**Hand-over after the visit to the guarding company**

They hold the patrol contracts at several penal colonies and want a self-driving outdoor patrol robot. It follows a set route inside the perimeter, films all round, listens, sounds an alarm and reports to the guard room. It carries no goods. They build and repair their own field equipment, so their fitters want ordinary tools and few kinds of spares. They would take 50 a year.

What they told me:

- Gates are 700 mm wide, and it must turn round in lanes 1.2 m wide. Its bay in their van is 1 m long and 1.4 m high. The workshop hoist takes 120 kg.
- It patrols at 1.6 m/s, climbs 12° ramps and parks on them without power.
- On a mild day it patrols mostly level ground for 5.2 hours, moving three quarters of the time. Then it charges itself at a dock, which they will build to suit the robot, or from a cable.
- The asphalt is bad: 15 mm edges all day, and places where one wheel stands 30 mm out of line with the rest. Now and then it will hit a 45 mm edge unseen at full speed. Nothing may break.
- The cameras that film sit at least 1.05 m up.
- A knock of 300 N at camera height, or 1,000 N on either end, along its length, does no damage.
- With a person in its way it stops within 0.6 m on dry, level ground. No single fault may defeat the stop. Guards can stop it by hand without stooping, from front or rear, and push it away when it is dead.
- Rain, dust, −20 to +35 °C.

Aim for a build cost of 25,000 euros, with 30,000 for all tooling.

We can use our own machining, welding, sheet metal and printing, and our usual suppliers of castings, mouldings, extrusions, formed plastics, laminates, gears, springs, rubber and circuit boards.

**Design reasoning**

**Turning round between two fences**

The 1.2 m lane settles the chassis. The pieces add up to about 108 kg, so I size the running gear at that: 1,060 N, or 265 N a wheel.

In that lane the robot has to turn about its own middle. With car steering, a 560 mm wheelbase and 45° on the inner wheel, the front corner sweeps a circle of 2.5 m. Fixed wheels driven like a tank's would save four steering drives. But each tyre then drags sideways with about 210 N (0.8 × 265) on an arm of 280 mm, while its drive pushes on an arm of 205, so it would need 290 N of drive, more than the tyre grips. So all four wheels steer through ±90°, on a track of 410 mm. The bumper's corner lies 502 mm from the middle, which makes the circle 1.0 m. The four corners are alike, so one set of spares serves them all.

A shaft drive to a wheel that turns 90° needs a bevel box at each corner. I put the motor in the hub instead. A 12° ramp asks 220 N plus 30 N of rolling drag, or 250 × 0.108 / 4 = 6.8 N m a wheel; the motor gives 8 continuously and 18 at peak. Starting against a 15 mm edge takes 265 N × 55 mm = 14.6 N m. At 850°/s the 216 mm tyre runs at 1.6 m/s.

Twisting a 70 mm tyre on the spot takes about 0.8 × 265 N × 24 mm = 5 N m, and 10 if a wheel carries double. A bought servo with a 49:1 head gives 5 N m. Through 17 and 51 teeth that is 14 N m, and 28 at the driver's limit, at 120°/s. The kingpin's axis runs through the tyre's contact patch, so braking doesn't turn the wheel and the steering needs no brake. A pin in the gear stops it at ±93°.

**The edge that nobody sees**

I size for 50 mm. With an assumed 100 N/mm at a corner, the blow is about 2.5 kN towards the hub, of which 2.1 kN is level. On the kingpin's lower bearing that makes 2.1 × 244 / 78 = 6.6 kN; a 32005 X carries 32. The two 6004 bearings in the hub share the blow at 1.25 kN each, of 5. The fork is one 10 mm S355 plate, laser-cut and bent once, over the tyre and down its inner side, so a hub comes off with four screws and a plug. I estimate 230 MPa in it and 190 in the 40 × 40 × 2 rails, also S355, of 355. Both are to be tested.

On twisted ground a rigid frame lifts a wheel at about 11 mm, since each tyre gives only 2.7 mm under its load. Four sprung arms would cure that, at the price of arms, springs and dampers on every corner. One pivot does it too. The front axle beam is bolted to the frame, and the rear one rocks ±5° on a 25 mm shaft in bronze bushes, which is 36 mm across the track.

The base frame is welded steel. The upper frame is welded aluminium tube, to keep weight low, and comes off with four M6. Axle beams are laser-cut from 6061 plate and bored for the kingpin housings; gear cases and pivot block are milled from the same alloy. Kingpins, axles and gears are 42CrMo4; the gear teeth are hardened, because contact stress reaches about 1,000 MPa at the driver's limit.

**Power, and stopping for people**

The 12 V units take about 140 W and idle drivers 8. Driving, steering and brakes add 151 W for three quarters of the time, so the average is about 262 W. For 5.2 hours that is 1,360 Wh. Lead batteries at 35 Wh/kg, of which 70% can be used, would weigh 55 kg and bring the robot to 145, over the hoist's limit. A lithium iron phosphate pack of 25.6 V and 60 Ah has about 1,370 Wh to use, which is just enough when new; aged to 80%, it would last 4.2 hours. So the pack has 80 Ah. It weighs 18 kg and has about 1,830 Wh to use, and still 1,460 at 80%. A film heats it for charging in frost. It lies low, between the axles, in a bent aluminium tub. To clear the fan it sits 40 mm left of the middle, which moves the robot's centre of mass by 7 mm.

A laser scanner under each bumper watches 0.8 m ahead. Two scans at 15 Hz cost 0.21 m. The four hub brakes, 15 N m each, could slow the robot at 5.1 m/s². But its centre of mass lies 0.34 m up even without hood and mast, so the rear wheels lose load and slide. That leaves 4.4 m/s² ((2 × 139 + 2 × 97) N / 108 kg), which takes 0.29 m, and closing the brakes takes about 0.05 s, or 0.08 m. That makes 0.59 m. Rubber switching edges back up the scanners at creeping speed, which the controller holds to 0.1 m/s. An edge gives 10 mm after it switches, and from 0.1 m/s the robot needs 6 (0.1 × 0.05 s + 0.1² / (2 × 4.4)); from 0.2 it would need 15. Both stop buttons and both edges lie in two separate loops, and either loop's relay cuts the motors and applies the brakes. A key frees the brakes of a dead robot, fed by the pack or, if that is flat, by a plugged-in charger; it then rolls at about 30 N.

At 1,247 mm the mast fits the van, so it needs no joint to fold for transport. Four cameras look out at 1,190 mm, over a lidar that stands between four posts. The stop buttons sit on its foot, 996 mm up, front and rear.

**Skin, air and leads**

Steel moulds for a body of this size would take more than the whole tooling sum, and laminating by hand costs hours on every robot. Hood, lower shell and the two identical wings are vacuum formed in ASA, 3 mm thick, and trimmed on a router. Forming asks for draft and allows no overhang, so the brow over the hood's front is a separate piece. Odd small pieces are sintered in PA12 without tools; brackets and trays are laser-cut and bent.

The body sheds rain but isn't sealed. A fan draws air through a washable mat in the floor and up a duct. At an estimated 16 l/s, 125 W warm it by about 7 K. Battery and drivers, which sit low, are IP65.

Each wheel's cable comes down through the hollow kingpin. Its free length of 550 mm twists 164° a metre at full lock, and torsion cable allows 180, so there are no slip rings. The mast's leads part at one connector, the shell's at one plug and two USB plugs.

Assembly runs upwards: base frame, tub, axles, wings and bumpers, then the wheel units from below. Drivers, battery, upper frame and trays follow, and last the shell, hood and mast. To reach the computers, a fitter takes off the sensor head, the mast's foot and the hood.

**Against the brief**

- Gate, lane and van: met, with 635 mm width, a 1.0 m turning circle, 894 mm length and 1,247 mm height. But the scanner's field is 735 mm wide, so a gate's posts hold the robot to 0.1 m/s; a narrower field for gates has to be worked out. Flank edges as deep as the bumpers' 17 mm will make it 669 mm wide, so passing the gate must then be tested.
- Hoist: met at 108 kg, which leaves 12 for the pieces still to come. The lifting lugs are under the hood, so mast and hood come off first.
- Speed and ramp: met, with 1.6 m/s, and 6.8 of 8 N m. Parking takes 5.9 of each brake's 15 N m. At a ramp's foot the level scan, 114 mm up, meets the slope after 0.54 m (114 / tan 12°), so that place needs its own field too.
- Patrol time: met by calculation with a new pack, to be tested. A new pack lasts 7.0 hours (1,830 / 262), and one aged to 80% lasts 5.6, or 5.5 with the 5 W of the second scanners. That is too close on an estimated drag: measured consumption must show when a pack needs replacing. Frost shortens it further, but the 5.2 hours are for a mild day.
- Charging: contacts and cable socket are provided; docking is to be tested.
- 15 mm edges: climbing is met, 14.6 of 18 N m; endurance is to be tested. 30 mm twist: met, 36 mm.
- 45 mm edge: to be tested. The tightest places are the kingpin housing's worst screw, at an estimated 7.7 kN of 9.4, and the grip of the pivot block's screws, at 430 N m of about 520.
- Patrol work: cameras on four sides, microphone, siren and radio router are in; route following, gapless filming, hearing, alarm and reports are to be tested.
- Camera height: met, 1,190 mm for the four that film. Two depth cameras, which watch the road, sit lower.
- Knocks of 300 and 1,000 N: strength to be tested; the mast's posts see about 25 MPa. A lasting 300 N would tip the robot, since 245 N does, but they ask for a knock: in 0.1 s the 55 N above that tilt it lengthwise by less than 4° (55 × 1.2 = 66 N m on at least 108 × 0.28² = 8 kg m²).
- Stopping distance: not shown. 0.59 m is too near the 0.6 with an estimated brake delay and weight still to come, so each end needs a faster scanner, and then braking tests. It grows on ice and downhill, so there the robot must go slower; how much, braking tests have to show.
- Single fault: for buttons and edges the two loops answer it, to be proved by fault tests. For the scanners it is missed: each end has only one, and a fault that it doesn't report itself would defeat the stop at full speed. Each end needs a second one, so that each loop has its own; its place beside the bumper arms, and its view past the first, have to be checked. For the brake release it is answered, to be proved by the same fault tests: a single contact that stuck closed would leave the brakes off, so the key has two in series, and the safety board checks both at every start. One dead brake makes the stop 0.64 m at best (0.21 + 0.08 + 0.35), which the faster scanners must make up as well.
- Stopping by hand: met, 996 mm up, though from behind it takes a reach of about 0.55 m over the tail. Pushing: met at about 30 N on level ground while the pack has charge; missed with a flat pack, unless a charger is plugged in. A small reserve battery for the brakes must cure that; its size, its place and its charging have to be worked out. A robot that dies while spinning stands with its wheels crossed and won't roll away; it needs a means to turn them by hand.
- Weather: to be tested.
- Tools and spares: met, with hexagon-key screws, hexagon nuts, standard bearings and four equal corners, except that opening a hub takes a mandrel to hold the magnets off the stator.
- Cost: not costed, so neither the 25,000 euros a robot nor the 30,000 for tooling is shown; suppliers' prices must settle both before release. Formed skins, tool-free small parts and repeated pieces serve it.

Some weak spots remain. A steady push on the mast's head tips the robot at about 175 N sideways (1,060 × 0.198 / 1.2) and 245 N lengthwise; the narrow track is the price of the gate. A lighter push sideways already lifts a front wheel, until the rear axle meets its stops. The mast needs a sprung foot that gives way before the robot tips, on ramps too; its force has to be worked out and tested. The flanks have no sensor, so it goes sideways and spins at no more than 0.1 m/s, measured at its corners. That can still crush someone against a fence, so both flanks need switching edges in the same loops; their place, clear of the steered and rocking tyres, has to be worked out. Each mast post hides about 16° from the lidar. And the battery comes out only once the shell is off.

The model that follows has no sprung mast foot, faster or second scanners, fields for gates and ramps, hand turning of the wheels, flank edges or reserve battery yet. All of them must be in and tested, and the speeds for ice and slopes set, before release.

design.py (build123d, millimetres) builds the pieces and their assembly, and ends with product, the parts list, where each made piece names the folder of its shop programs. Its other words: bodies: what moves as one, the first standing still; joins: how the copies of a body hold; joints: a tree, each at 0 in the pose drawn; holds_by: the pair that keeps a setting, or hand, or load; stops: copies that meet at the end of a range; couples: gears, screws, belts and cables; rolls: how it runs on the floor; cables: drawn only; order: each copy with the way it comes from, and how far; show: about six seconds of the product at work; along: threaded on before the wire is fixed; bends: pressed aside as the other moves; yearly: how many are made in a year; spec: the ratings, loads, sizes and flows of such a product; drives: what moves each axis. Part 1 of 5:

FILE: design.py
"""Patrol robot: four steered hub motors under a formed body, with a lidar and camera mast. The nose points to -x."""

import math
from collections import namedtuple
from functools import cache

from build123d import *


UP, DOWN, FRONT, REAR = (0, 0, 1), (0, 0, -1), (-1, 0, 0), (1, 0, 0)
ON_BASE, UNDER_TOP = (Align.CENTER, Align.CENTER, Align.MIN), (Align.CENTER, Align.CENTER, Align.MAX)
PITCH = {3: 0.5, 4: 0.7, 5: 0.8, 6: 1, 8: 1.25}
CLEAR = {3: 3.4, 4: 4.5, 5: 5.5, 6: 6.6, 8: 9}
WELD_CLEAR = {5: 6.6, 6: 7.5}  # under a washer, where the hole must meet a welded frame
ACCESS = {5: 10, 6: 12}  # lets a screw's head through a box section's far wall
SINK = {4: 9, 5: 11.3, 6: 13.5}  # for ISO 10642 heads
LEAD = 0.5  # lead-in on bores, spigots and shaft ends
EDGE_BREAK = 0.3  # on the open cut edges of pieces too long for the tumbler
SLIP = 0.03  # off the shaft, where a pilot or seat slides in
PRESS = 0.02  # off the bore, where a bearing or dowel is pressed in
BOND = 0.05  # glue line
GRIP, BUSH_GRIP = 0.3, 0.9  # on the outside of a lip seal or thin sleeve, and of a grommet, where it is pressed in

Drilling = namedtuple("Drilling", "at along d depth kind sink", defaults=("drill", 0))
Key = namedtuple("Key", "wide seat way")  # DIN 6885 A: width, and depth in shaft and hub
Unit = namedtuple("Unit", "size feet ports fins", defaults=(0,))


def circle(across, count, start=0):
    return [(across / 2 * math.cos(a), across / 2 * math.sin(a)) for k in range(count) for a in [math.radians(start + 360 * k / count)]]


def corners(x, y):
    return [(-x, -y), (-x, y), (x, -y), (x, y)]


def holes(points, z, along, d, depth, kind="drill", sink=0):
    return [Drilling((x, y, z), along, d, depth, kind, sink) for x, y in points]


# ---------------------------------------------------------------- axes
AXLE_X, KINGPIN_Y = 280, 205
TYRE_D, TYRE_W = 216, 70
WHEEL_Z = TYRE_D / 2
FRONT_STEER, STEER_RANGE, STEER_STOP = 6, 90, 93
PIVOT_Z, ROCK_RANGE = 385, 5  # rear rocker

# ---------------------------------------------------------------- body
SKIN_ROWS = [(100, 420, 305), (400, 390, 292), (700, 327, 256), (1000, 225, 174)]  # height, half length, half width
SKIN_POWER = 3.8
WALL = 3
SKIRT_Z = 132
JOINT_Z, JOINT_ANGLE, LAP = 590, 14.5, 20
HOOD_INSET, SHELL_INSET = -4, 2  # the hood laps over the lower shell with 3 mm of play, which takes a rim as thick as the unformed sheet
SHOULDER_Z, SHOULDER_R, ROOF_Z = 931, 14, 950
ROOF_FLAT, ROOF_FLAT_X = (208, 105), -20
SHELL_RIM_R = 8
MOUTH_X, MOUTH_W, MOUTH_R = (-330, 305), 490, (140, 185)  # the opening under the hood, front and rear; it clears the steering motors by 12
BROW_ROWS = [(916, 267, 198), (926, 269, 197), (935, 263, 184), (941, 251, 158)]
BROW_END_X, BROW_EDGE = -222, 1.2
WING_TAIL, WING_NOSE, WING_TOP, WING_BOW = 148, 430, 318, 1800
WING_TAIL_R, WING_NOSE_R, WING_EDGE_R, WING_DRAFT, WING_LIP = 116, 122, 7, 3, 12
WING_END_CENTRE, WING_END_R, WING_HALF = (182, -127), 445, 322
WING_HOLE_D, WING_PAD, WING_PAD_FLARE = 86, (112, 2, 5), 8  # for the kingpin housing; the flat pad round it: across, high, edge
WELL_SEAL = (57, 102, 1.5)  # bore, outside, thick
ARCH_GAP, WING_GAP = 1.5, 0.5  # over the fenders, and over the bumper plate
ARCH_FALL = [(286, WING_TOP + ARCH_GAP), (338, 309), (374, 290)]  # x, z: the shell's edge as it leaves the fender's crown
NOSE_EDGE = [(105, 272.5), (160, 277.5), (225, 297)]  # y, z: the same edge over the apron
TRIM_R = 5  # corners that the trimming cutter leaves
LAMP_Z, LAMP_H, LAMP_NOSE_Y, LAMP_SIDE_X = 394, 16, 159, 272
LAMP_TURN = (345, 244)  # x and y at which the slot's side and nose stretches end, each past the other
LENS_CENTRE, LENS_LENGTH, LENS_PROUD, LENS_FLANGE = (325.5, 213.5), 146, 1, 5
LED_SIZE = (140, 10, 2)
FRONT_SLOT_Z, REAR_SLOT_Z = 436, 544
BEZEL, BEZEL_R, BEZEL_TILT, BEZEL_PROUD = (156, 35, 46), 5, 35, 12.5  # a visor that looks down out of each end: wide, high, long
WINDOW, WINDOW_R, WINDOW_PLAY = (150, 29, 3), 2, 0.6
BEZEL_BORE = (WINDOW[0] + WINDOW_PLAY, WINDOW[1] + WINDOW_PLAY)
BEZEL_SIGHT, BOND_FLANGE = (144, 24, 1.5), 7  # the ledge behind the window; the flange that is bonded inside the shell
DOCK_W, DOCK_Z, DOCK_PROUD = 194, (270, 304, 314), 15  # charging contacts on the tail; the block's underside, and its top at the face and at the shell
CONTACT, CONTACT_Y, CONTACT_Z, CONTACT_PROUD = (88, 18, 4), 50, 284, 1
CONTACT_SCREWS, DOCK_LEAD_D, INSERT_M4 = circle(64, 2), 10, (4, 5, -8, 0)
CONTACT_HOLES = holes(CONTACT_SCREWS, CONTACT[2], DOWN, CLEAR[4], CONTACT[2], sink=SINK[4])
FLAP, FLAP_Z, FLAP_SUNK, FLAP_GAP, FLAP_OPEN, FLAP_GRIP = (207, 70, 6), 465, 1.2, 0.5, 98.5, (40, 3, 3)  # flush in the tail, over the service panel
FLAP_FRAME, FLAP_SIGHT, FLAP_SLOT = (218, 81, 11), (200, 52), (220, 84)
FLAP_PIN, FLAP_PIN_Y, FLAP_MAGNET, FLAP_MAGNET_Y = (3, 16), (FLAP[1] - FLAP[2]) / 2, (6, 3), -30.5
DEPTH_CAMERA, DEPTH_CAMERA_SCREWS = (26, 124, 29), (-47.5, 47.5)
CLEAT, CLEAT_NOSE_Y = (20, 36, 30), 130
FENDER_CLEAT, FENDER_CLEAT_Y = (20, 40, 32), 273  # at the foot of each arch: deep, wide, high
FENDER_TONGUE, FENDER_SCREW_X = (110, 5), 120  # its tongue under the tub: end, thick
BUMPER_T, BUMPER_HALF, BUMPER_BACK_X = 6, 260, 400
BUMPER_TONGUE, BUMPER_BOLTS_X = (346, 62, 125), (356, 376)  # its end, and its half widths there and at the lip
LASHING_EYES, LASHING_EYE_D = [(397, y) for y in (-85, 85)], 22  # for hooks that pull down to a van's floor; the robot is lifted by the lugs on its top plate alone
SCANNER, SCANNER_X, SCANNER_HOLE_D, SCANNER_SCREWS = (56, 56, 16), 393, 50, corners(23, 23)  # its base stands on the bumper plate, and its head hangs through
SCANNER_HEAD, SCANNER_WINDOW = (48, 26), (12, 24)  # across and long; its window, from and to below the base: the beam is 8 under the switching edge
BUMPER_HOLES = holes([(SCANNER_X + x, y) for x, y in SCANNER_SCREWS], BUMPER_T, DOWN, CLEAR[3], BUMPER_T)
EDGE, EDGE_FOOT = (17, 12), (7, 4)  # the switching edge is all of the lip, deep and high; its foot is bonded under the plate
HOOK_W, HOOK_PAD, HOOK_NECK, HOOK_REACH, HOOK_JAW, HOOK_PLAY = 80, 34, 9, 12, 7, 1  # holds the hood's tail to the top plate
HEEL, HEEL_SOLE, HEEL_FINGER = (60, 35, 50), 10, (10, 22, 5)  # wide, long, high; its finger's lead-in, depth and thickness
HOOD_SWING, HOOK_RAMP = 7, 35  # the hood swings down about its heel, and the hook comes in at this slope

# ---------------------------------------------------------------- mast
MAST_X, MAST_W, MAST_TOP = -162, 80, 1247
FOOT_W, FOOT_TOP, FOOT_WALL, FOOT_FLOOR = 115, 1046, 4, 10
GASKET_T, GASKET_GAP = 4, 2.7  # sponge, squeezed by a third
FOOT_Z = ROOF_Z + GASKET_GAP
FOOT_H = FOOT_TOP - FOOT_Z
FOOT_LEAN = math.degrees(math.atan((FOOT_W - MAST_W) / 2 / FOOT_H))
FOOT_NECK, FOOT_NECK_H, FOOT_COLLAR, WEEP_D = 70, 16, (46, 8), 3  # the collar keeps water from the cable bore, and weep holes let it out
MAST_BOLTS, MAST_BORE = corners(26, 26), 40
SLEEVE_D, SLEEVE_FOOT_D, SLEEVE_FOOT_H, SLEEVE_PLAY = 10, 16, WALL + GASKET_GAP, 0.3  # the mast bolts clamp these, not the plastics
SLEEVE_OUTSIDE = [(SLEEVE_FOOT_D / 2, -SLEEVE_FOOT_H, LEAD), (SLEEVE_FOOT_D / 2, 0), (SLEEVE_D / 2, 0), (SLEEVE_D / 2, FOOT_FLOOR, LEAD)]
SLEEVE_INSIDE = [(CLEAR[6] / 2, -SLEEVE_FOOT_H), (CLEAR[6] / 2, FOOT_FLOOR)]
GUIDES, GUIDE_TIP_D, GUIDE_H, GUIDE_SHANK, GUIDE_PLAY = circle(66, 2, 90), 4, 10.4, (6, 7), 0.2  # two cones lead the hood home and locate the mast
GUIDE_OUTSIDE = [((GUIDE_SHANK[0] + PRESS) / 2, -GUIDE_SHANK[1], LEAD), ((GUIDE_SHANK[0] + PRESS) / 2, 0), (SLEEVE_FOOT_D / 2, 0), (SLEEVE_FOOT_D / 2, LEAD), (GUIDE_TIP_D / 2, GUIDE_H + LEAD)]
HOOD_HOLES = holes([(MAST_X + x, y) for x, y in MAST_BOLTS + GUIDES], ROOF_Z, DOWN, SLEEVE_FOOT_D + 1, WALL + 1)
MAST_PLUG_D, MAST_PLUG_Z = 26, (-5, 28, 50)  # the mast's leads part here: heights over the foot of the socket's tail, the joint and the plug's top
MAST_BUSH = (MAST_PLUG_D - 1, MAST_BORE + 1.6, 2, FOOT_FLOOR + FOOT_COLLAR[1], 1)  # at its free size: bore, outside, from, to, lead-in
STOP_Z, STOP_GUARD, STOP_BODY_L, PANEL_HOLE = 996, (44, 48, 3), 28, 22.3
DECK_T, DECK_SPIGOT_H, DECK_SCREW_Z, DECK_BORE = 7, 13, -6.5, 20
DECK_ORING, DECK_GROOVE = (56, 2), (2.5, 1.55)  # under the lidar; its groove's width and depth
LIDAR_D, LIDAR_H, LIDAR_BASE_H, LIDAR_CAP_H, LIDAR_SCREWS = 82, 98, 21, 16, circle(44, 4, 45)
POST_W, POST_H = 10, LIDAR_H + 1
POSTS = corners((MAST_W - POST_W) / 2, (MAST_W - POST_W) / 2)
COAX_HOLES, COAX_HOLE_D, COAX_SEAL = corners(32.5, 27.5), 4, (1.9, 4.6)
FLOOR_T, CAP_T, PLATE_R, SPIGOT_H, SPIGOT_R, HEAD_WALL = 6, 4, 1, 5, 24, 3
HEAD_Z = FOOT_TOP + DECK_T + POST_H + FLOOR_T
HEAD_H = MAST_TOP - CAP_T - HEAD_Z
HEAD_SPIGOT, DECK_SPIGOT, CAP_SPIGOT_H = MAST_W - 2 * HEAD_WALL - 0.3, FOOT_NECK - 0.4, 11
POST_BORE = (7.5, 4.2)  # counterbore for the M4 post screws
CAMERA_Z, DOME_D, DOME_PROUD = 1190, 30, 6
CAMERA, CAMERA_R, CAMERA_SCREWS = (14, 30, 42), 24, (-9, 9)
DECK_HOLES = holes(LIDAR_SCREWS, DECK_T, DOWN, CLEAR[4], DECK_T + DECK_SPIGOT_H) + holes(POSTS, DECK_T, DOWN, CLEAR[4], DECK_T) + holes(COAX_HOLES, DECK_T, DOWN, COAX_HOLE_D, DECK_T)
DECK_SIDE_HOLES = [Drilling((x, y, DECK_SCREW_Z), (-2 * x / DECK_SPIGOT, -2 * y / DECK_SPIGOT, 0), 4, 9, "tap") for x, y in circle(DECK_SPIGOT, 4)]
CAMERA_FEET = [tuple(Vector(CAMERA_R, y).rotate(Axis.Z, a))[:2] for a in range(0, 360, 90) for y in CAMERA_SCREWS]
FLOOR_HOLES = [h for points, d in ((POSTS, CLEAR[4]), (COAX_HOLES, COAX_HOLE_D), (CAMERA_FEET, CLEAR[3]), ([(0, 0)], CLEAR[5])) for h in holes(points, SPIGOT_H, DOWN, d, FLOOR_T + SPIGOT_H)]
FLOOR_BORES = [(CAMERA_FEET, 6, 3.5), ([(0, 0)], 10, 7)]  # counterbores from below: places, across, deep
CAP_HOLES = holes([(0, 0)], -CAP_SPIGOT_H, UP, 5, 9, "tap")
POST_HOLES = holes([(0, 0)], 0, UP, 4, 12, "tap") + holes([(0, 0)], POST_H, DOWN, 4, 12, "tap")
HEAD_HOLES = [Drilling((x, y, CAMERA_Z - HEAD_Z), (-2 * x / MAST_W, -2 * y / MAST_W, 0), DOME_D, HEAD_WALL + 1) for x, y in circle(MAST_W, 4)]

# ---------------------------------------------------------------- wheel: z runs outboard from the tyre's middle
BEARING_6004 = (20, 42, 12, 27)  # bore, outside, width, inner ring
WHEEL_SEAL, KINGPIN_SEAL = (25, 35, 7), (30, 47, 7)
SEAT_D, BEAD, LIP_D, LIP_T, BOSS_D, BOSS_Z = 144, 24, 154, 4, 80, 39
TYRE_STRETCH, TYRE_NIP = 4, 1  # the tyre's bore is so much under its seat, and rim and cover squeeze each bead so far
TYRE_SHOULDER_R, TREAD_BLOCKS, TREAD_GROOVE, TREAD_DEPTH = 17, 24, 8, 5
DRUM_D, ROOM, STACK = 126, 20, 12  # motor room, and half the lengths of that room and of the lamination stack
ROTOR_D, ROTOR_POLES, STATOR_D, STATOR_BORE, STATOR_SLOTS, AIR_GAP = 114, 30, 113, 84, 27, 0.3
BEARING_END, HUB_CAP = ROOM + BEARING_6004[2], (37, 5, 1.5)  # sealing end cap: across, deep, wall
WHEEL_SEAT_R = (BEARING_6004[1] - 0.028) / 2  # both outer rings turn under the load: P7 on C3 bearings, still 0.01 tight at 60 C; the inner rings slide on
ARMATURE_PCD = 63
COVER_SCREWS, BRAKE_SCREWS, ARMATURE_SCREWS = circle(135, 6), circle(60, 3, 90), circle(ARMATURE_PCD, 3)
FLANGE_D, FLANGE_T, FLANGE_SCREWS, FLANGE_DOWEL, PILOT_D, PILOT_H = 52, 8, circle(38, 4, 45), (0, 19), 20, 7
FORK_T, FORK_W, FORK_R, FORK_END_R, FORK_Y, FORK_Z = 10, 70, 20, 30, 50, 238
FORK_SLOT, FORK_SLOT_R = (12, 26, 212), 4  # cable way: width, start from the kingpin, lowest height; its corners
CABLE_BORE, LEAD_Z, LEAD_SLOT_W, LEAD_BRANCH, LEAD_BUSH = 10, -STACK, 8, 27, (6.2, 8, 4)  # the leads come out at the windings' inner end
HUB_PLUG, HUB_PLUG_Z, CLIP_T, CLIP_W, CLIP_SCREW_X = (16, 50), 185, 1.2, 12, 16  # the wheel's cable parts at a plug on the fork
HUB_PLUG_Y = FORK_Y + FORK_T + CLIP_T + HUB_PLUG[0] / 2
KEY_6, KEY_3 = Key(6, 3.5, 2.8), Key(3, 1.8, 1.4)
STATOR_KEY_L, GEAR_KEY_L = 20, 14
CARRIER_BACK, CARRIER_FACE, COVER_SPIGOT_END = -16, -4, -18
BRAKE_D, BRAKE_BORE, ARMATURE_BORE, ARMATURE_T = 80, 38, 50, 4
# The armature is riveted to a diaphragm spring, and only the spring is screwed to the rim. Without power the magnet draws the armature over AIR_GAP against 15 N of spring.
BRAKE_SPRING, BRAKE_SHIM = (52, 74, 0.4), (4.1, 8, 0, 1)  # bore, outside, thick; the shims are picked from a set, to give AIR_GAP
ARMATURE_RIVETS, ARMATURE_RIVET, HEAD_ROOM_D = circle(ARMATURE_PCD, 3, 60), (4, 6, 0.6), 9  # shank, head, its height; the screws' heads stand free in holes of HEAD_ROOM_D
SPRING_Z = ROOM - BRAKE_SHIM[3] - BRAKE_SPRING[2]
ARMATURE_Z = SPRING_Z - ARMATURE_T
ORING, ORING_GROOVE = (122, 2), (-22.3, 2.65, 122.9)  # start, width and root of its groove
SEAL_Z = -BEARING_END - 1.5
AXLE_WASHER_D, AXLE_WASHER_T = 26, 3
RIM_OUTSIDE = [(SEAT_D / 2, -BEAD, 1), (SEAT_D / 2, BEAD), (LIP_D / 2, BEAD, LEAD), (LIP_D / 2, BEAD + LIP_T, 1), (BOSS_D / 2 + 6, BEAD + LIP_T), (BOSS_D / 2, BOSS_Z - 2), (BOSS_D / 2 - 4, BOSS_Z)]
RIM_INSIDE = [(DRUM_D / 2, -BEAD, 1), (DRUM_D / 2, STACK + 1), (DRUM_D / 2 - 2, STACK + 1), (DRUM_D / 2 - 2, ROOM), (WHEEL_SEAT_R, ROOM, LEAD), (WHEEL_SEAT_R, BEARING_END), (HUB_CAP[0] / 2, BEARING_END), (HUB_CAP[0] / 2, BOSS_Z, LEAD)]
RIM_HOLES = holes(COVER_SCREWS, -BEAD, UP, 4, 11, "tap") + holes(ARMATURE_SCREWS, ROOM, UP, 4, 10, "tap")
COVER_OUTSIDE = [(29, SEAL_Z - WHEEL_SEAL[2], 1), (29, -BEAD - LIP_T), (LIP_D / 2, -BEAD - LIP_T, 1), (LIP_D / 2, -BEAD, LEAD), ((DRUM_D - 2 * SLIP) / 2, -BEAD), ((DRUM_D - 2 * SLIP) / 2, COVER_SPIGOT_END, LEAD)]
COVER_INSIDE = [(WHEEL_SEAL[1] / 2, SEAL_Z - WHEEL_SEAL[2], LEAD), (WHEEL_SEAL[1] / 2, SEAL_Z), (16, SEAL_Z), (16, -BEARING_END), (WHEEL_SEAT_R, -BEARING_END), (WHEEL_SEAT_R, -ROOM, LEAD), (DRUM_D / 2 - 5, -ROOM), (DRUM_D / 2 - 5, COVER_SPIGOT_END)]
COVER_HOLES = holes(COVER_SCREWS, -BEAD - LIP_T, UP, CLEAR[4], LIP_T + 1)
AXLE_OUTSIDE = [((PILOT_D - SLIP) / 2, -FORK_Y - PILOT_H, LEAD), ((PILOT_D - SLIP) / 2, -FORK_Y), (FLANGE_D / 2, -FORK_Y, LEAD), (FLANGE_D / 2, FLANGE_T - FORK_Y, LEAD),
                (WHEEL_SEAL[0] / 2, FLANGE_T - FORK_Y), (WHEEL_SEAL[0] / 2, -BEARING_END, LEAD), (BEARING_6004[0] / 2, -BEARING_END), (BEARING_6004[0] / 2, BEARING_END - 1, LEAD)]
AXLE_INSIDE = [(CABLE_BORE / 2, -FORK_Y - PILOT_H, 1), (CABLE_BORE / 2, CARRIER_FACE), (0, CARRIER_FACE)]
AXLE_HOLES = (holes(FLANGE_SCREWS, -FORK_Y, UP, 6, FLANGE_T, "tap through") + holes([FLANGE_DOWEL], -FORK_Y, UP, 5 - PRESS, FLANGE_T, "ream")
              + holes([(0, 0)], BEARING_END - 1, DOWN, 6, 15, "tap", 8) + [Drilling((0, -BEARING_6004[0] / 2, LEAD_Z), (0, 1, 0), LEAD_BUSH[1], LEAD_BUSH[1])])
CARRIER_OUTSIDE = [(14, -ROOM, 0.7), (14, CARRIER_BACK), (STATOR_BORE / 2 + 2, CARRIER_BACK, LEAD), (STATOR_BORE / 2 + 2, -STACK), (STATOR_BORE / 2 - BOND / 2, -STACK),
                   (STATOR_BORE / 2 - BOND / 2, CARRIER_FACE, LEAD), (BRAKE_BORE / 2 - SLIP, CARRIER_FACE), (BRAKE_BORE / 2 - SLIP, ROOM - 3, LEAD), (14, ROOM - 3), (14, ROOM, 0.7)]
CARRIER_INSIDE = [(BEARING_6004[0] / 2 + 0.01, -ROOM, 0.3), (BEARING_6004[0] / 2 + 0.01, ROOM, 0.3)]
CARRIER_HOLES = holes(BRAKE_SCREWS, CARRIER_BACK, UP, CLEAR[4], CARRIER_FACE - CARRIER_BACK, sink=SINK[4]) + holes([(0, -LEAD_BRANCH)], CARRIER_BACK, UP, 6, CARRIER_FACE - CARRIER_BACK)
LEAD_SLOT_FLOOR = LEAD_Z + LEAD_SLOT_W / 2
AXLE_WASHER_OUTSIDE = [(AXLE_WASHER_D / 2, 0), (AXLE_WASHER_D / 2, AXLE_WASHER_T, LEAD)]
AXLE_WASHER_INSIDE = [(4, 0), (4, 0.25), (SINK[6] / 2, AXLE_WASHER_T)]
FORK_DOWEL = [(FLANGE_DOWEL, 5.1)]
FORK_HOLES = [h for (x, y), d in [(p, CLEAR[6]) for p in FLANGE_SCREWS] + FORK_DOWEL for h in (Drilling((x, y, FORK_Z + FORK_T), DOWN, d, FORK_T), Drilling((x, -FORK_Y, WHEEL_Z - y), (0, -1, 0), d, FORK_T))]
FORK_HOLES += [Drilling((CLIP_SCREW_X, -FORK_Y, HUB_PLUG_Z), (0, -1, 0), 4, FORK_T, "tap through")]
FORK_PILOTS = [Drilling((0, 0, FORK_Z + FORK_T), DOWN, PILOT_D, FORK_T, "ream"), Drilling((0, -FORK_Y, WHEEL_Z), (0, -1, 0), PILOT_D, FORK_T, "ream")]

# ---------------------------------------------------------------- steering: z runs up from the axle beam's underside, +y outboard
BEAM_Z, BEAM_T, BEAM_W = 348, 15, 80
KINGPIN_FOOT = FORK_Z + FORK_T - BEAM_Z
HOUSING_FOOT, LOWER_BEARING_Z, HOUSING_D, HOUSING_FLANGE_D, HOUSING_PILOT_D = -90, -81, 58, 78, 54
HOUSING_SCREWS = circle(68, 8, 22.5)
BEARING_32005, BEARING_CUP = (25, 47, 15), (11.5, 37, 43)  # tapered rollers, back to back: bore, outside, width; the cup's width, and its track from and to
BEARING_TOP, SHIM_T = 12, 2
MODULE, GEAR_TEETH, PINION_TEETH, BACKLASH = 1.25, 51, 17, 0.08
PINION_Y = -MODULE * (GEAR_TEETH + PINION_TEETH) / 2
GEAR_Z = (18, 30)
PINION_Z, PINION_HUB, PINION_KEY_Z, PINION_SET_Z = (17, 31), (17, 39), 27, 35
KINGPIN_THREAD, KINGPIN_RELIEF, KINGPIN_STUB = (20, 1.5, 42), (3.15, 17.7), (15, 70)
KINGPIN_SHOULDER = GEAR_Z[1] - 0.5
BUSH_RECESS_D, BUSH_Z = 14, KINGPIN_FOOT + 2  # the lower cable bush is sunk, so that the cable has room to bend above the tyre
GEAR_KEY_Z = 21.5
CASE_R, CASE_BACK, CASE_CORNER, CASE_H, CASE_LID, GEAR_ROOM_D, PINION_ROOM_D = 39, 70, 10, 32, 5, 70, 47
CASE_TOP = BEAM_T + CASE_H
GEAR_ROOM_TOP, NUT_ROOM_D = GEAR_Z[1] + 2, 42
STOP_PIN, STOP_PIN_R, STOP_PIN_Z, STOP_TRACK_W = (6, 20, 1.2), 24.5, GEAR_Z[0] + 1, 11  # a spring pin in the gear runs in a track of the case, and meets its ends at STEER_STOP
STOP_TRACK_HALF = STEER_STOP - 2 * math.degrees(math.asin((STOP_TRACK_W - STOP_PIN[0]) / 4 / STOP_PIN_R))
GEAR_HOLES = holes([(0, STOP_PIN_R)], GEAR_Z[1], DOWN, STOP_PIN[0], GEAR_Z[1] - GEAR_Z[0])
CASE_SCREWS, CASE_DOWELS = [(x, y) for x in (-31, 31) for y in (-35, -62)], [(-31, -48.5), (31, -48.5)]
MOTOR_D, GEARHEAD_L, MOTOR_L, MOTOR_PILOT, MOTOR_SHAFT_D, MOTOR_SCREWS = 42, 56, 74, (25, 2), 10, circle(35, 4, 45)  # 42 mm planetary face
ENCODER_D, ENCODER_H, ENCODER_HUB_D, ENCODER_SCREWS, ENCODER_EAR_T = 38, 16, 21, circle(48, 2), 3
ENCODER_HUB_H, ENCODER_SET_Z = 23, 19.5
KINGPIN_OUTSIDE = [((PILOT_D - SLIP) / 2, KINGPIN_FOOT - PILOT_H, LEAD), ((PILOT_D - SLIP) / 2, KINGPIN_FOOT), (FLANGE_D / 2, KINGPIN_FOOT, LEAD), (FLANGE_D / 2, KINGPIN_FOOT + FLANGE_T, LEAD),
                   (KINGPIN_SEAL[0] / 2, KINGPIN_FOOT + FLANGE_T), (KINGPIN_SEAL[0] / 2, LOWER_BEARING_Z, 1), (BEARING_32005[0] / 2, LOWER_BEARING_Z), (BEARING_32005[0] / 2, KINGPIN_SHOULDER, 0.3),
                   (KINGPIN_THREAD[0] / 2, KINGPIN_SHOULDER), (KINGPIN_THREAD[0] / 2, KINGPIN_THREAD[2], 1), (KINGPIN_STUB[0] / 2, KINGPIN_THREAD[2]), (KINGPIN_STUB[0] / 2, KINGPIN_STUB[1], LEAD)]
KINGPIN_INSIDE = [(BUSH_RECESS_D / 2, KINGPIN_FOOT - PILOT_H, 1), (BUSH_RECESS_D / 2, BUSH_Z), (CABLE_BORE / 2, BUSH_Z, LEAD), (CABLE_BORE / 2, KINGPIN_STUB[1], 1)]
KINGPIN_HOLES = holes(FLANGE_SCREWS, KINGPIN_FOOT, UP, 6, FLANGE_T, "tap through") + holes([FLANGE_DOWEL], KINGPIN_FOOT, UP, 5 - PRESS, FLANGE_T, "ream")
HOUSING_OUTSIDE = [(HOUSING_D / 2, HOUSING_FOOT, 1), (HOUSING_D / 2, -FLANGE_T), (HOUSING_FLANGE_D / 2, -FLANGE_T, LEAD), (HOUSING_FLANGE_D / 2, 0, LEAD), ((HOUSING_PILOT_D - SLIP) / 2, 0), ((HOUSING_PILOT_D - SLIP) / 2, BEARING_TOP, LEAD)]
HOUSING_SEAT_R, HOUSING_BORE_R = (BEARING_32005[1] - PRESS) / 2, 20.5
LOWER_SHOULDER, UPPER_SHOULDER = LOWER_BEARING_Z + BEARING_32005[2], BEARING_TOP - BEARING_32005[2]
HOUSING_INSIDE = [(HOUSING_SEAT_R, HOUSING_FOOT, 1), (HOUSING_SEAT_R, LOWER_SHOULDER), (HOUSING_BORE_R, LOWER_SHOULDER), (HOUSING_BORE_R, UPPER_SHOULDER), (HOUSING_SEAT_R, UPPER_SHOULDER), (HOUSING_SEAT_R, BEARING_TOP, LEAD)]
HOUSING_HOLES = holes(HOUSING_SCREWS, 0, DOWN, 5, FLANGE_T, "tap through")
SPACER_D, SPACER_BORE, SPACER_L = 31, 25.2, UPPER_SHOULDER - LOWER_SHOULDER  # it is faced to suit its housing, so that the nut leaves the bearings 0 to 0.03 of play
SPACER_COLLAR = (HOUSING_BORE_R - 0.5, 25, 33)  # radius, from, to: it keeps the spacer within 0.5 of the axis until the kingpin comes through
SPACER_OUTSIDE = [(SPACER_D / 2, 0, LEAD), (SPACER_D / 2, SPACER_COLLAR[1]), *[(SPACER_COLLAR[0], z, LEAD) for z in SPACER_COLLAR[1:]], (SPACER_D / 2, SPACER_COLLAR[2]), (SPACER_D / 2, SPACER_L, LEAD)]
SPACER_INSIDE = [(SPACER_BORE / 2, z, 0.8) for z in (0, SPACER_L)]
GEAR_OUTSIDE = [(20, BEARING_TOP + SHIM_T, LEAD), (20, GEAR_Z[0]), (MODULE * (GEAR_TEETH + 2) / 2, GEAR_Z[0], LEAD), (MODULE * (GEAR_TEETH + 2) / 2, GEAR_Z[1], LEAD)]
GEAR_INSIDE = [(BEARING_32005[0] / 2 + 0.01, BEARING_TOP + SHIM_T, LEAD), (BEARING_32005[0] / 2 + 0.01, GEAR_Z[1], LEAD)]
PINION_OUTSIDE = [(MODULE * (PINION_TEETH + 2) / 2, PINION_Z[0], LEAD), (MODULE * (PINION_TEETH + 2) / 2, PINION_Z[1], LEAD), (PINION_HUB[0] / 2, PINION_Z[1]), (PINION_HUB[0] / 2, PINION_HUB[1], LEAD)]
PINION_INSIDE = [(MOTOR_SHAFT_D / 2, PINION_Z[0]), (MOTOR_SHAFT_D / 2, PINION_HUB[1], LEAD)]
PINION_HOLES = [Drilling((0, PINION_HUB[0] / 2, PINION_SET_Z), (0, -1, 0), 3, 4, "tap through")]
CASE_HOLES = holes(CASE_SCREWS, BEAM_T, UP, CLEAR[5], CASE_H) + holes([(x, y + PINION_Y) for x, y in MOTOR_SCREWS], CASE_TOP - CASE_LID, UP, CLEAR[4], CASE_LID) + holes(CASE_DOWELS, BEAM_T, UP, 4 + PRESS, 8, "ream blind")
CASE_TOP_HOLES = holes(ENCODER_SCREWS, CASE_TOP, DOWN, 3, CASE_LID, "tap through")
CASE_BORES = [((0, 0), 22), ((0, PINION_Y), MOTOR_PILOT[0])]

# ---------------------------------------------------------------- frames and rocker
RAIL, RAIL_Y, RAIL_Z, RAIL_X = (40, 40, 2, 4), 105, 383, (-325, 343)  # tubes: wide, high, wall, corner
RAIL_TOP = RAIL_Z + RAIL[1]
CROSS, CROSS_X, CROSS_HALF, TUB_BOLTS_Y = (50, 30, 2, 3), 160, 250, (-180, -50, 50, 180)
CROSS_Z = RAIL_Z - CROSS[0] / 2
BEAM_PAD, BEAM_BOLTS_X = (80, 40, RAIL_Z - BEAM_Z - BEAM_T), (-25, 25)
SCREW_PAD, BRACKET_Y, BRACKET_HOLE_D = (22, 30, 8), 230, WELD_CLEAR[6]
BRACKET, BRACKET_REACH, BRACKET_BACK, BRACKET_LEAN, BRACKET_YAW = (40, 50, 3), 54.5, 12, 4.4, 3.8
BLOCK, BLOCK_SCREWS = (BEAM_W, 90, 44), corners(28, 33)  # four M8 at 24 N m, on dry faces, keep the axle square when one wheel alone meets a step
PIVOT_D, BUSH_D, BUSH_L, BUSH_FLANGE, END_PLAY = 25, 30, 27, (38, 2), 0.1
BUSH_PRESS, BUSH_CLOSES = 0.07, 0.04  # its bore is turned larger by what the press takes back
PIVOT_SHIM = (25, 35, 0, 1)  # picked from a set, to take up the welded lugs' scatter
LUG_T, LUG_END, LUG_BELLY = 15, (0, 34), (30, -23)  # one lug alone takes the axle's thrust; its ends cover the whole flat of each rail's side
LUG_X = BLOCK[0] / 2 + BUSH_FLANGE[1] + END_PLAY + PIVOT_SHIM[3]
SHAFT_L, SHAFT_HEAD, SHAFT_THREAD_L = 2 * (LUG_X + LUG_T), (46, 8), 17
SHAFT_PROUD, KEEPER = 1, (18, 0)  # the nut seats on the shaft's shoulder, clear of the lug; a screw through the head keeps the shaft from turning
SHAFT_OUTSIDE = [(KINGPIN_THREAD[0] / 2, -SHAFT_THREAD_L, 1), (KINGPIN_THREAD[0] / 2, -SHAFT_PROUD), ((PIVOT_D - 0.05) / 2, -SHAFT_PROUD, LEAD), ((PIVOT_D - 0.05) / 2, SHAFT_L), (SHAFT_HEAD[0] / 2, SHAFT_L, LEAD), (SHAFT_HEAD[0] / 2, SHAFT_L + SHAFT_HEAD[1], 1)]
SHAFT_HOLES = holes([KEEPER], SHAFT_L + SHAFT_HEAD[1], DOWN, CLEAR[5], SHAFT_HEAD[1])
BUSH_OUTSIDE = [((BUSH_D + BUSH_PRESS) / 2, BUSH_FLANGE[1] - BUSH_L, LEAD), ((BUSH_D + BUSH_PRESS) / 2, 0), (BUSH_FLANGE[0] / 2, 0), (BUSH_FLANGE[0] / 2, BUSH_FLANGE[1], LEAD)]
BUSH_INSIDE = [((PIVOT_D + BUSH_CLOSES) / 2, BUSH_FLANGE[1] - BUSH_L, LEAD), ((PIVOT_D + BUSH_CLOSES) / 2, BUSH_FLANGE[1], LEAD)]
BUFFER = (25, 10, 10)  # across, high, stud
BEAM_BOLTS = [(x, y) for x in BEAM_BOLTS_X for y in (-RAIL_Y, RAIL_Y)]


def at_kingpins(points):
    return [(s * x, s * (y + KINGPIN_Y)) for s in (-1, 1) for x, y in points]


BEAM_HOLES = (holes(at_kingpins(HOUSING_SCREWS), BEAM_T, DOWN, CLEAR[5], BEAM_T, sink=SINK[5]) + holes(at_kingpins(CASE_SCREWS), BEAM_T, DOWN, 5, BEAM_T, "tap through")
              + holes(at_kingpins(CASE_DOWELS), BEAM_T, DOWN, 4 - PRESS, BEAM_T, "ream") + holes(BEAM_BOLTS, BEAM_T, DOWN, CLEAR[8], BEAM_T) + holes(BLOCK_SCREWS, BEAM_T, DOWN, CLEAR[8], BEAM_T)
              + holes([(0, -RAIL_Y), (0, RAIL_Y)], BEAM_T, DOWN, 6, BEAM_T, "tap through"))
BLOCK_HOLES = holes(BLOCK_SCREWS, 0, UP, 8, 18, "tap")
BEAM_PAD_HOLES = holes([(x, 0) for x in BEAM_BOLTS_X], 0, UP, 8, BEAM_PAD[2], "tap through")
SCREW_PAD_HOLES = holes([(0, 0)], SCREW_PAD[2], DOWN, 6, SCREW_PAD[2], "tap through")
LUG_HOLES = holes([(0, 0)], LUG_T, DOWN, PIVOT_D, LUG_T, "ream") + holes([KEEPER], LUG_T, DOWN, 5, LUG_T, "tap through")
ARM, ARM_Y, ARM_HALF, ARM_TUB_X, ARM_CABLE_X, ARM_CABLE_Y, ARM_SIDE_X = (30, 20, 2, 3), 45, 388, 126, 100, 7.5, 330
ARM_PLUG, ARM_PLUG_HOLE = (6, 2), (4, 4)  # deep in the arm, and outside it; the hole for an edge's lead: across, and over the arm's middle
GROMMET_HEAD = 4  # lines the hole in the tub's floor too
ARM_TOP = SKIRT_Z - BUMPER_T
ARM_Z = ARM_TOP - ARM[1] / 2
CLEAT_TAIL_X = WING_TAIL + WALL + CLEAT[0] / 2 - BUMPER_T * math.tan(math.radians(WING_DRAFT)) + BOND
CLEAT_NOSE_R = WING_BOW - WALL - CLEAT[0] / 2 - 3 * BOND
CLEAT_NOSE_X = WING_NOSE - WING_BOW + math.sqrt(CLEAT_NOSE_R**2 - CLEAT_NOSE_Y**2)
FOOT_BAR, FOOT_BAR_BOLT_X = (410, 40, 10), 188
TUBE, UPRIGHT_X, TOP_Z, CROSS_RUNG_Z = (25, 25, 2, 0), 150, 905, 812
FOOT_BAR_HOLES = holes(circle(2 * FOOT_BAR_BOLT_X, 2), FOOT_BAR[2], DOWN, WELD_CLEAR[6], FOOT_BAR[2])
FOOT_BAR_Z = RAIL_TOP + SCREW_PAD[2]
UPRIGHT_Z = FOOT_BAR_Z + FOOT_BAR[2]
UPRIGHT_L, RUNG_L, CROSS_RUNG_L = TOP_Z - UPRIGHT_Z, 2 * UPRIGHT_X - TUBE[0], 2 * RAIL_Y - TUBE[0]
TOP_PLATE, TOP_PLATE_X, TOP_PLATE_R = (386, 254, 8), -19, 12
TOP_WINDOW = (-35, 110, 170, 20)  # centre x, length, width, corner
LIFTING_LUG, LIFTING_EYE = (36, 26, 8), (10, 14)  # long, high, thick; its hole for a 0.5 t shackle, and the hole's height
MAST_PLATE = (96, 96, 8)
STOOL = (MAST_W, MAST_W, HEAD_WALL, 0)
STOOL_L = ROOF_Z - WALL - MAST_PLATE[2] - TOP_Z - TOP_PLATE[2]
MAST_PLATE_HOLES = holes(MAST_BOLTS, MAST_PLATE[2], DOWN, 6, MAST_PLATE[2], "tap through") + holes(GUIDES, MAST_PLATE[2], DOWN, GUIDE_SHANK[0], MAST_PLATE[2], "ream")
TRAY, TRAY_FLANGE, TRAY_BOLT_X, POWER_Z, COMPUTER_Z = (268, 370, 2), 16, 120, 500, 700
GROMMET, CABLE_BUSH, GUIDE_BUSH = (3, 8, 10.5, BUSH_GRIP), (5.8, CABLE_BORE, 13, BUSH_GRIP), (6.8, CABLE_BORE, 13, GRIP)  # bore, seat, flange, oversize; the cable turns in the guide bush
RIVET_NUT = (5, 7, -12, 0)
WHEEL_CABLE_D, CABLE_CLIP_Z = 6, 740  # each wheel's cable hangs free from the kingpin's foot to a clip on an upright
PANEL, PANEL_X, PANEL_BOLT_X = (46, 244, 70, 3), 336, 305  # service panel on the rails' tails: foot, wide, high, thick; its face
PANEL_UNITS = {"Main switch": (-76, 22), "Charging socket": (-28, 22), "Brake release": (16, 22), "Charging fuse": (54, 12), "Converter fuse": (82, 12)}  # y, thread
PANEL_HOLES = [(y, FLAP_Z - FOOT_BAR_Z, d + 0.3) for y, d in PANEL_UNITS.values()]


def wall_bolts(section, places, d, edge_break=0):
    """Holes for screws that clamp a box section's top wall from inside, so that they can't crush it."""
    points, half, deep = [(x, 0) for x in places], section[1] / 2, section[2] + 1
    return holes(points, half, DOWN, CLEAR[d], deep) + holes(points, -half, UP, ACCESS[d], deep, sink=ACCESS[d] + 2 * edge_break if edge_break else 0)


RAIL_HOLES = holes(circle(2 * FOOT_BAR_BOLT_X, 2) + [(PANEL_BOLT_X, 0)], RAIL[1] / 2, DOWN, CLEAR[8], RAIL[2] + 1)  # room for tap and screw under the pads
CROSS_HOLES = wall_bolts(CROSS, TUB_BOLTS_Y, 6) + [Drilling((x, -CROSS[0] / 2, 0), (0, 1, 0), CLEAR[8], CROSS[2] + 1) for x in (-BRACKET_Y, BRACKET_Y)]
ARM_HOLES = [h for s in (-1, 1) for h in wall_bolts(ARM, [s * x for x in (ARM_TUB_X, *BUMPER_BOLTS_X)], 6, EDGE_BREAK) + wall_bolts(ARM, [s * CLEAT_TAIL_X], 5, EDGE_BREAK)
             + holes([(s * ARM_CABLE_X, -ARM_CABLE_Y)], ARM[1] / 2, DOWN, GROMMET[1], ARM[2] + 1)]
ARM_HOLES += [Drilling((ARM_SIDE_X, -ARM[0] / 2, 0), (0, 1, 0), GROMMET[1], ARM[2] + 1)]
RUNG_HOLES = holes(circle(2 * TRAY_BOLT_X, 2), TUBE[1] / 2, DOWN, RIVET_NUT[1], TUBE[2] + 1)
VENT_HOLE = holes([(0, 0)], -TUBE[1] / 2, UP, 4, TUBE[2] + 1)
UPRIGHT_HOLES = holes([(CABLE_CLIP_Z - UPRIGHT_Z - UPRIGHT_L / 2, 0)], -TUBE[1] / 2, UP, RIVET_NUT[1], TUBE[2] + 1)  # it is the vent while the frame is welded

# ---------------------------------------------------------------- tub, supply and electronics
TUB_T, TUB_HALF, TUB_TOP, TUB_WALL_HALF, TUB_EDGE_H = 3, 291.5, 368, 282, 26
FLANK_TAPE = (10, 15)  # thick, wide; the slot between each tub wall and its wing stays open as drain and air outlet
TUB_X = CROSS_X - CROSS[1] / 2
TUB_FLOOR = ARM_TOP + TUB_T
BATTERY, BATTERY_Y, BATTERY_PORTS = (168, 340, 210), -40, [(50, 45), (50, -45), (-50, 45), (-50, -45)]  # plus, minus, charge, data
BATTERY_STRAP, BATTERY_STRAP_Z = (100, 24, 25, 3), 160  # wide, reach, high, thick
MAT_T, CLAMP, CLAMP_ROD_X, CLAMP_ROD_L = 3, (228, 36, 16, 2), 100, 265
RUNNER_X, RUNNER_T, RUNNER_H, RUNNER_START, RUNNER_RAMP, RUNNER_HORN, RUNNER_SCREWS_Y = 60, 15, 28, -240, (20, 6), 15, (-200, -90, 110)  # the battery slides out to the left, over the tub's edge
RUNNER_HOLES = [Drilling((y, 0, RUNNER_T / 2), (0, 1, 0), 5, 15, "tap") for y in RUNNER_SCREWS_Y]
BATTERY_PLAY, RUNNER_SEAT, BATTERY_TRAY_T = 1, 6, 2  # the battery drops into a seat in the runners, between the tray's flanges
BATTERY_TRAY = (360, BATTERY[0] + 2 * (BATTERY_PLAY + BATTERY_TRAY_T), 40, BATTERY_TRAY_T)  # long, wide, high, thick
BATTERY_TRAY_Y = (RUNNER_SCREWS_Y[0] + RUNNER_SCREWS_Y[-1]) / 2
RUNNER_Z = TUB_FLOOR + BATTERY_TRAY_T
BATTERY_Z = RUNNER_Z + RUNNER_H - RUNNER_SEAT
BATTERY_TOP = BATTERY_Z + BATTERY[2]
SIDE_Y, SIDE_T, SIDE_FOOT, SIDE_SCREW_Y, SIDE_SCREWS_Z = 246, 2, 134, 266, (200, 278, 356)  # two shear plates make a box of the tub, and lead a bump into the cross members
SIDE = (TUB_TOP - SIDE_FOOT, 2 * (TUB_X - TUB_T), TUB_WALL_HALF - SIDE_Y, SIDE_T)
SIDE_Z = (TUB_TOP + SIDE_FOOT) / 2
DUCT, DUCT_Y, DUCT_Z, DUCT_WALL = (110, 54, 1.5, 4), 214, (215, 290, 730), 2  # flat ducting 110 x 54; heights at which its foot leaves the fan's square, and at which it starts and ends
DUCT_SOCKET = (8, 0.6, 2)  # depth on the fan, play and ledge
DUCT_LAP, DUCT_SCREWS_X, DUCT_SCREW_Z, DUCT_BOSS = 35, (-70, -10), 278, (12, 15)
FAN_AT, FAN_RING = (-40, 198), (36, 76)  # its blades, from and to
FILTER, FILTER_R = (176, 84, 15), 5  # the mat, and the floor's opening for it
FILTER_BOX, FILTER_BARS = (36, 2.5, 3), (3, 56, 4)  # high, wall, deck; the bars behind the mat: count, pitch, square
FILTER_GRILLE, FILTER_SLOTS, FILTER_SCREWS = (186, 108, 2), (16, 11, 8, 78), corners(60, 49)  # the slots: count, pitch, wide, long
FAN_Z = TUB_FLOOR + FILTER_BOX[0]
CLINCH, STANDOFF_M3 = {4: (7.9, 2, 5.4, 0.9), 6: (11, 4, 8.7, 0.9)}, (4.2, 10)  # a nut's body, across and high, and its shank
DRIVER, DRIVER_PLATE, DRIVER_Y, DRIVER_Z = (36, 76, 150), (4, 112), 185, 250  # its base plate is screwed to the tub from inside, and it comes out by the flank
DRIVER_FEET, DRIVER_PORTS = corners(46, 40), (-27, -9, 9, 27)
SHELL_SOCKET_AT, SHELL_PLUG = (100, -155), (26, 4, 50)  # in the computer tray, above the shell's rim; the plug: across, from, to
PLUG = (14, 12, 8)
MICROPHONE_AT, MICROPHONE_HOLE = (108, 78), 12.3
GRILLE_SLOT, GRILLE_PITCH = 4, 8
SIREN_SLOTS, SIREN_SLOT_L = 7, 56
BOARD, BOARD_AT, BOARD_SCREWS, BOARD_HOLE_D = (112, 224, 1.6), (-56, 4), corners(51, 107) + corners(51, 36), 3.2
BOARD_Z = POWER_Z + STANDOFF_M3[1]

BOARD_PLUGS = {name: (x, 18 * (k - 5)) for x, names in (
    (-49, ("fan", "siren", "lamps", None, "scanner 1", "stop 1", "stop 2", None, "edge 1", None, "coil")),
    (49, ("supply", "precharge", None, None, "scanner 2", "computer", "drivers", None, "edge 2", "panel"))) for k, name in enumerate(names) if name}
BOARD_PLUGS |= {"brake supply": (-24, 105), "release": (0, 105), "brakes": (24, 105)}
BUS = ("bond", "battery minus", "front right", "chopper", "dock minus", "socket minus", "rear right",
       "front left", "board", "brakes", "regulator minus", "converter minus", "rear left", "plus")  # the bus block's terminals
UNITS = {  # bought boxes: length, width, height; tapped M4 feet; plugs on top. Their lugs, studs and sockets are all drawn so
    "Fuse": Unit((72, 30, 24), [(-26, 0), (26, 0)], [(-24, 0), (24, 0)]),
    "Precharge unit": Unit((72, 30, 28), [(-26, 0), (26, 0)], [(-24, 0), (0, 0), (24, 0)]),
    "Brake chopper": Unit((84, 60, 30), [(-32, 0), (32, 0)], [(0, 22)], 4),
    "Brake regulator": Unit((74, 60, 30), [(-28, 0), (28, 0)], [(22, 22), (22, -22), (0, 22), (-22, 22)], 4),  # from the pack, from the chargers, minus, 24 V
    "Charging diodes": Unit((72, 30, 20), [(-26, 0), (26, 0)], [(0, 0), (24, 0), (-24, 0)]),  # from the dock, from the socket, out
    "Fan": Unit((80, 80, 38), corners(35.75, 35.75), [(28, 31)]),
    "Siren": Unit((76, 76, 24), corners(33, 33), [(-8, 28)]),
    "Converter": Unit((100, 150, 38), corners(40, 60), [(0, 62), (-30, -62), (-10, -62), (10, -62), (30, -62), (40, -40), (-24, 62)], 7),
    "Contactor": Unit((64, 52, 60), [(-24, 0), (24, 0)], [(20, 8), (-20, 8), (0, -16)]),
    "Bus block": Unit((140, 52, 30), [(-58, 0), (58, 0)], [(x, y) for y in (14, -14) for x in range(-57, 58, 19)]),
    "Attitude sensor": Unit((50, 40, 18), [(-18, 0), (18, 0)], [(0, 0)]),
    "Navigation computer": Unit((190, 140, 62), corners(80, 55), [(x, 60) for x in (-72, -36, 0, 36, 72)] + [(72, -60)], 12),
    "Vision computer": Unit((130, 90, 55), [(-50, 0), (50, 0)], [(x, y) for y in (-36, 36) for x in (-48, -16, 16, 48)], 8),
    "Network switch": Unit((90, 70, 28), [(-32, 0), (32, 0)], [(-32, -24), (0, -24), (32, -24), (-32, 24), (32, 24)]),
    "Router": Unit((110, 76, 34), [(-42, 0), (42, 0)], [(-36, 24), (0, 24), (36, 24)]),
    "Antenna": Unit((84, 84, 14), [(-28, 0), (28, 0)], []),
}
TUB_UNITS = {"Siren": (92, 198)}
POWER_UNITS = {"Converter": (60, -8), "Contactor": (76, 152), "Bus block": (-42, 152), "Precharge unit": (62, 86),
               "Fuse": (84, -168), "Charging diodes": (84, -135), "Brake regulator": (4, -150), "Brake chopper": (-82, -150)}
COMPUTER_UNITS = {"Navigation computer": (0, -8), "Vision computer": (-48, 132), "Network switch": (68, 140), "Router": (0, -140), "Attitude sensor": (-94, -145)}
TOP_UNITS = {"Antenna": (85, 0)}
ANTENNA_HOLE = 14


def feet_of(units):
    return [(x + u, y + v) for name, (x, y) in units.items() for u, v in UNITS[name].feet]


# ================================================================ features
def broken(profile):
    """A turned outline whose corners (r, z, chamfer) are chamfered."""
    points = []
    for before, (r, z, *size), after in zip(profile[-1:] + profile, profile, profile[1:] + profile[:1]):
        here = Vector(r, z)
        points += [tuple(here + (Vector(*p[:2]) - here).normalized() * size[0])[:2] for p in (before, after)] if size else [(r, z)]
    return points


def outline(outside, inside=()):
    """The closed half section of a turned piece; both lists rise in z. A blind bore ends on the axis."""
    centre = [] if inside and inside[-1][0] else [(0, outside[-1][1])]
    return broken([*outside, *centre, *(inside[::-1] or [(0, outside[0][1])])])


def half_section(outside, inside=()):
    with BuildSketch(Plane.XZ) as section:
        Polygon(*outline(outside, inside), align=None)
    return section.sketch


def annulus(inner, outer, z0, z1, lead=0):
    """The half section of a ring."""
    edge = (lead,) if lead else ()
    return half_section([(outer / 2, z0, *edge), (outer / 2, z1, *edge)], [(inner / 2, z0, *edge), (inner / 2, z1, *edge)])


def drill(table):
    """Cuts drilled, reamed, countersunk and tapped holes; a blind thread's core hole goes three pitches deeper."""
    for hole in table:
        with Locations(Plane(origin=hole.at, z_dir=hole.along)):
            Cylinder(hole.d / 2, hole.depth, align=ON_BASE, mode=Mode.SUBTRACT)
            if hole.kind == "tap":
                Cylinder((hole.d - PITCH[hole.d]) / 2, hole.depth + 3 * PITCH[hole.d], align=ON_BASE, mode=Mode.SUBTRACT)
            if hole.sink:
                Cone(hole.sink / 2, 0, hole.sink / 2, align=ON_BASE, mode=Mode.SUBTRACT)


def key_seat(shaft_d, z, length, key=KEY_6):
    with BuildSketch(Plane.YZ.offset(shaft_d / 2 - key.seat)) as seat:
        with Locations((0, z)):
            SlotOverall(length, key.wide, rotation=90)
    return seat.sketch


def key_way(bore, z, key=KEY_6):
    with BuildSketch(Plane.XY.offset(z)) as way:
        Rectangle(bore / 2 + key.way, key.wide, align=(Align.MIN, Align.CENTER))
    return way.sketch


def tooth_gaps(teeth, z):
    """The gaps of a 20 degree involute gear that has a tooth on +x."""
    pitch_r = MODULE * teeth / 2
    base_r, root_r, out_r = pitch_r * math.cos(math.radians(20)), pitch_r - 1.25 * MODULE, pitch_r + 1.2 * MODULE
    involute = lambda r: math.tan(math.acos(base_r / r)) - math.acos(base_r / r)
    half_gap = lambda r: (math.pi * MODULE / 2 + BACKLASH) / (2 * pitch_r) - involute(pitch_r) + involute(max(r, base_r))
    start = max(root_r, base_r)
    flank = [(r * math.cos(half_gap(r)), r * math.sin(half_gap(r))) for k in range(6) for r in [start + (out_r - start) * (k / 5) ** 1.5]]
    root = (root_r * math.cos(half_gap(root_r)), root_r * math.sin(half_gap(root_r)))
    with BuildSketch() as gap:
        with BuildLine():
            Spline(*flank)
            if root_r < base_r:
                Line(root, flank[0])
            mirror(about=Plane.XZ)
            Line(flank[-1], (flank[-1][0], -flank[-1][1]))
            Line(root, (root[0], -root[1]))
        make_face()
    with BuildSketch(Plane.XY.offset(z)) as gaps:
        with PolarLocations(0, teeth, 180 / teeth):
            add(gap.sketch)
    return gaps.sketch


def bent_section(path, thickness, radius, plane):
    """The section of a bent sheet whose middle runs along path."""
    with BuildSketch(plane) as section:
        with BuildLine() as middle:
            FilletPolyline(*path, radius=radius + thickness / 2)
        sides = [middle.wire().offset_2d(thickness / 2, side=side, closed=False) for side in (Side.LEFT, Side.RIGHT)]
        ends = [Edge.make_line(p, min((sides[1] @ 0, sides[1] @ 1), key=lambda q: (q - p).length)) for p in (sides[0] @ 0, sides[0] @ 1)]
        make_face([*sides[0].edges(), *sides[1].edges(), *ends])
    return section.sketch


# ================================================================ body
JOINT = Plane(origin=(0, 0, JOINT_Z)).rotated((0, -JOINT_ANGLE, 0))
TURNS = [k * math.pi / 16 for k in range(8, 40)]
SHELL_SPAN, HOOD_START = (90, 730), 440
DRAFT = math.tan(math.radians(WING_DRAFT))


def skin_size(z):
    """Half length and half width of the body at a height, on the cubic through its rows."""
    weights = [math.prod((z - other[0]) / (row[0] - other[0]) for other in SKIN_ROWS if other is not row) for row in SKIN_ROWS]
    return [sum(w * row[i] for w, row in zip(weights, SKIN_ROWS)) for i in (1, 2)]


def oval(a, b, turn):
    c, s = math.cos(turn), math.sin(turn)
    r = (abs(c) ** SKIN_POWER + abs(s) ** SKIN_POWER) ** (-1 / SKIN_POWER)
    return Vector(a * r * c, b * r * s)


def skin_point(z, turn, inset=0):
    """A point at height z on the surface that lies inset inside the body's."""
    at = lambda z, t: oval(*skin_size(z), t) + Vector(0, 0, z)
    normal = (at(z, turn + 0.001) - at(z, turn - 0.001)).cross(at(z + 1, turn) - at(z - 1, turn)).normalized()
    level = Vector(normal.X, normal.Y)
    return at(z, turn) - level * (inset / level.length**2)


def section_through(points):
    return Face(Wire([Edge.make_spline(points, periodic=True, parameters=list(range(len(points) + 1)))]))


@cache
def skin(inset, z0=SHELL_SPAN[0], z1=SHELL_SPAN[1]):
    with BuildPart() as body:
        loft([section_through([skin_point(z0 + (z1 - z0) * k / 5, t, inset) for t in TURNS]) for k in range(6)])
    return body.part


@cache
def hood_body(inset):
    shoulder = SHOULDER_Z - 0.85 * inset
    with BuildPart() as body:
        add(skin(HOOD_INSET + inset, HOOD_START - inset, shoulder))
        flat = section_through([oval(ROOF_FLAT[0] - inset / 4, ROOF_FLAT[1] - inset / 8, t) + Vector(ROOF_FLAT_X + inset / 10, 0, ROOF_Z - inset) for t in TURNS])
        loft([body.faces().sort_by(Axis.Z)[-1], flat], ruled=True)
        fillet([e for e in body.edges() if e.is_closed and abs(e.center().Z - shoulder) < 0.01], SHOULDER_R - inset)
    return body.part


@cache
def shell_body(inset):
    with BuildPart() as body:
        add(skin(SHELL_INSET + inset))
        split(bisect_by=JOINT.offset(LAP - inset), keep=Keep.BOTTOM)
        fillet(body.faces().filter_by(GeomType.PLANE).sort_by(Axis.Z)[-1].edges(), SHELL_RIM_R - inset)
    return body.part


@cache
def arch(inset, z0):
    """The tunnel over an axle: straight at its tail, bowed at its nose."""
    edge = inset + (z0 - SKIRT_Z) * DRAFT
    with BuildPart() as body:
        with BuildSketch(Plane.XY.offset(z0)):
            with Locations((WING_NOSE - WING_BOW, 0)):
                Circle(WING_BOW - edge)
            with Locations((WING_TAIL + edge, 0)):
                Rectangle(WING_NOSE, 2 * WING_HALF + 12, align=(Align.MIN, Align.CENTER), mode=Mode.INTERSECT)
        extrude(amount=WING_TOP - inset - z0, taper=WING_DRAFT)
        fillet(body.faces().sort_by(Axis.Z)[-1].edges().sort_by(Axis.X)[-1], WING_NOSE_R - inset)
        fillet(body.faces().filter_by(Plane.XY).sort_by(Axis.Z)[-1].edges().sort_by(Axis.X)[0], WING_TAIL_R - inset)
    return body.part


def wing_pad(inset):
    """A flat seat for a well seal, raised from the tunnel's crown."""
    across, high, edge = WING_PAD
    top, deep = across / 2 - inset, 25
    with BuildPart() as pad:
        with Locations((AXLE_X, -KINGPIN_Y, WING_TOP + high - inset), (AXLE_X, KINGPIN_Y, WING_TOP + high - inset)):
            Cone(top + deep * math.tan(math.radians(WING_PAD_FLARE)), top, deep, align=UNDER_TOP)
        fillet(pad.edges().group_by(Axis.Z)[-1], edge - inset)
    return pad.part
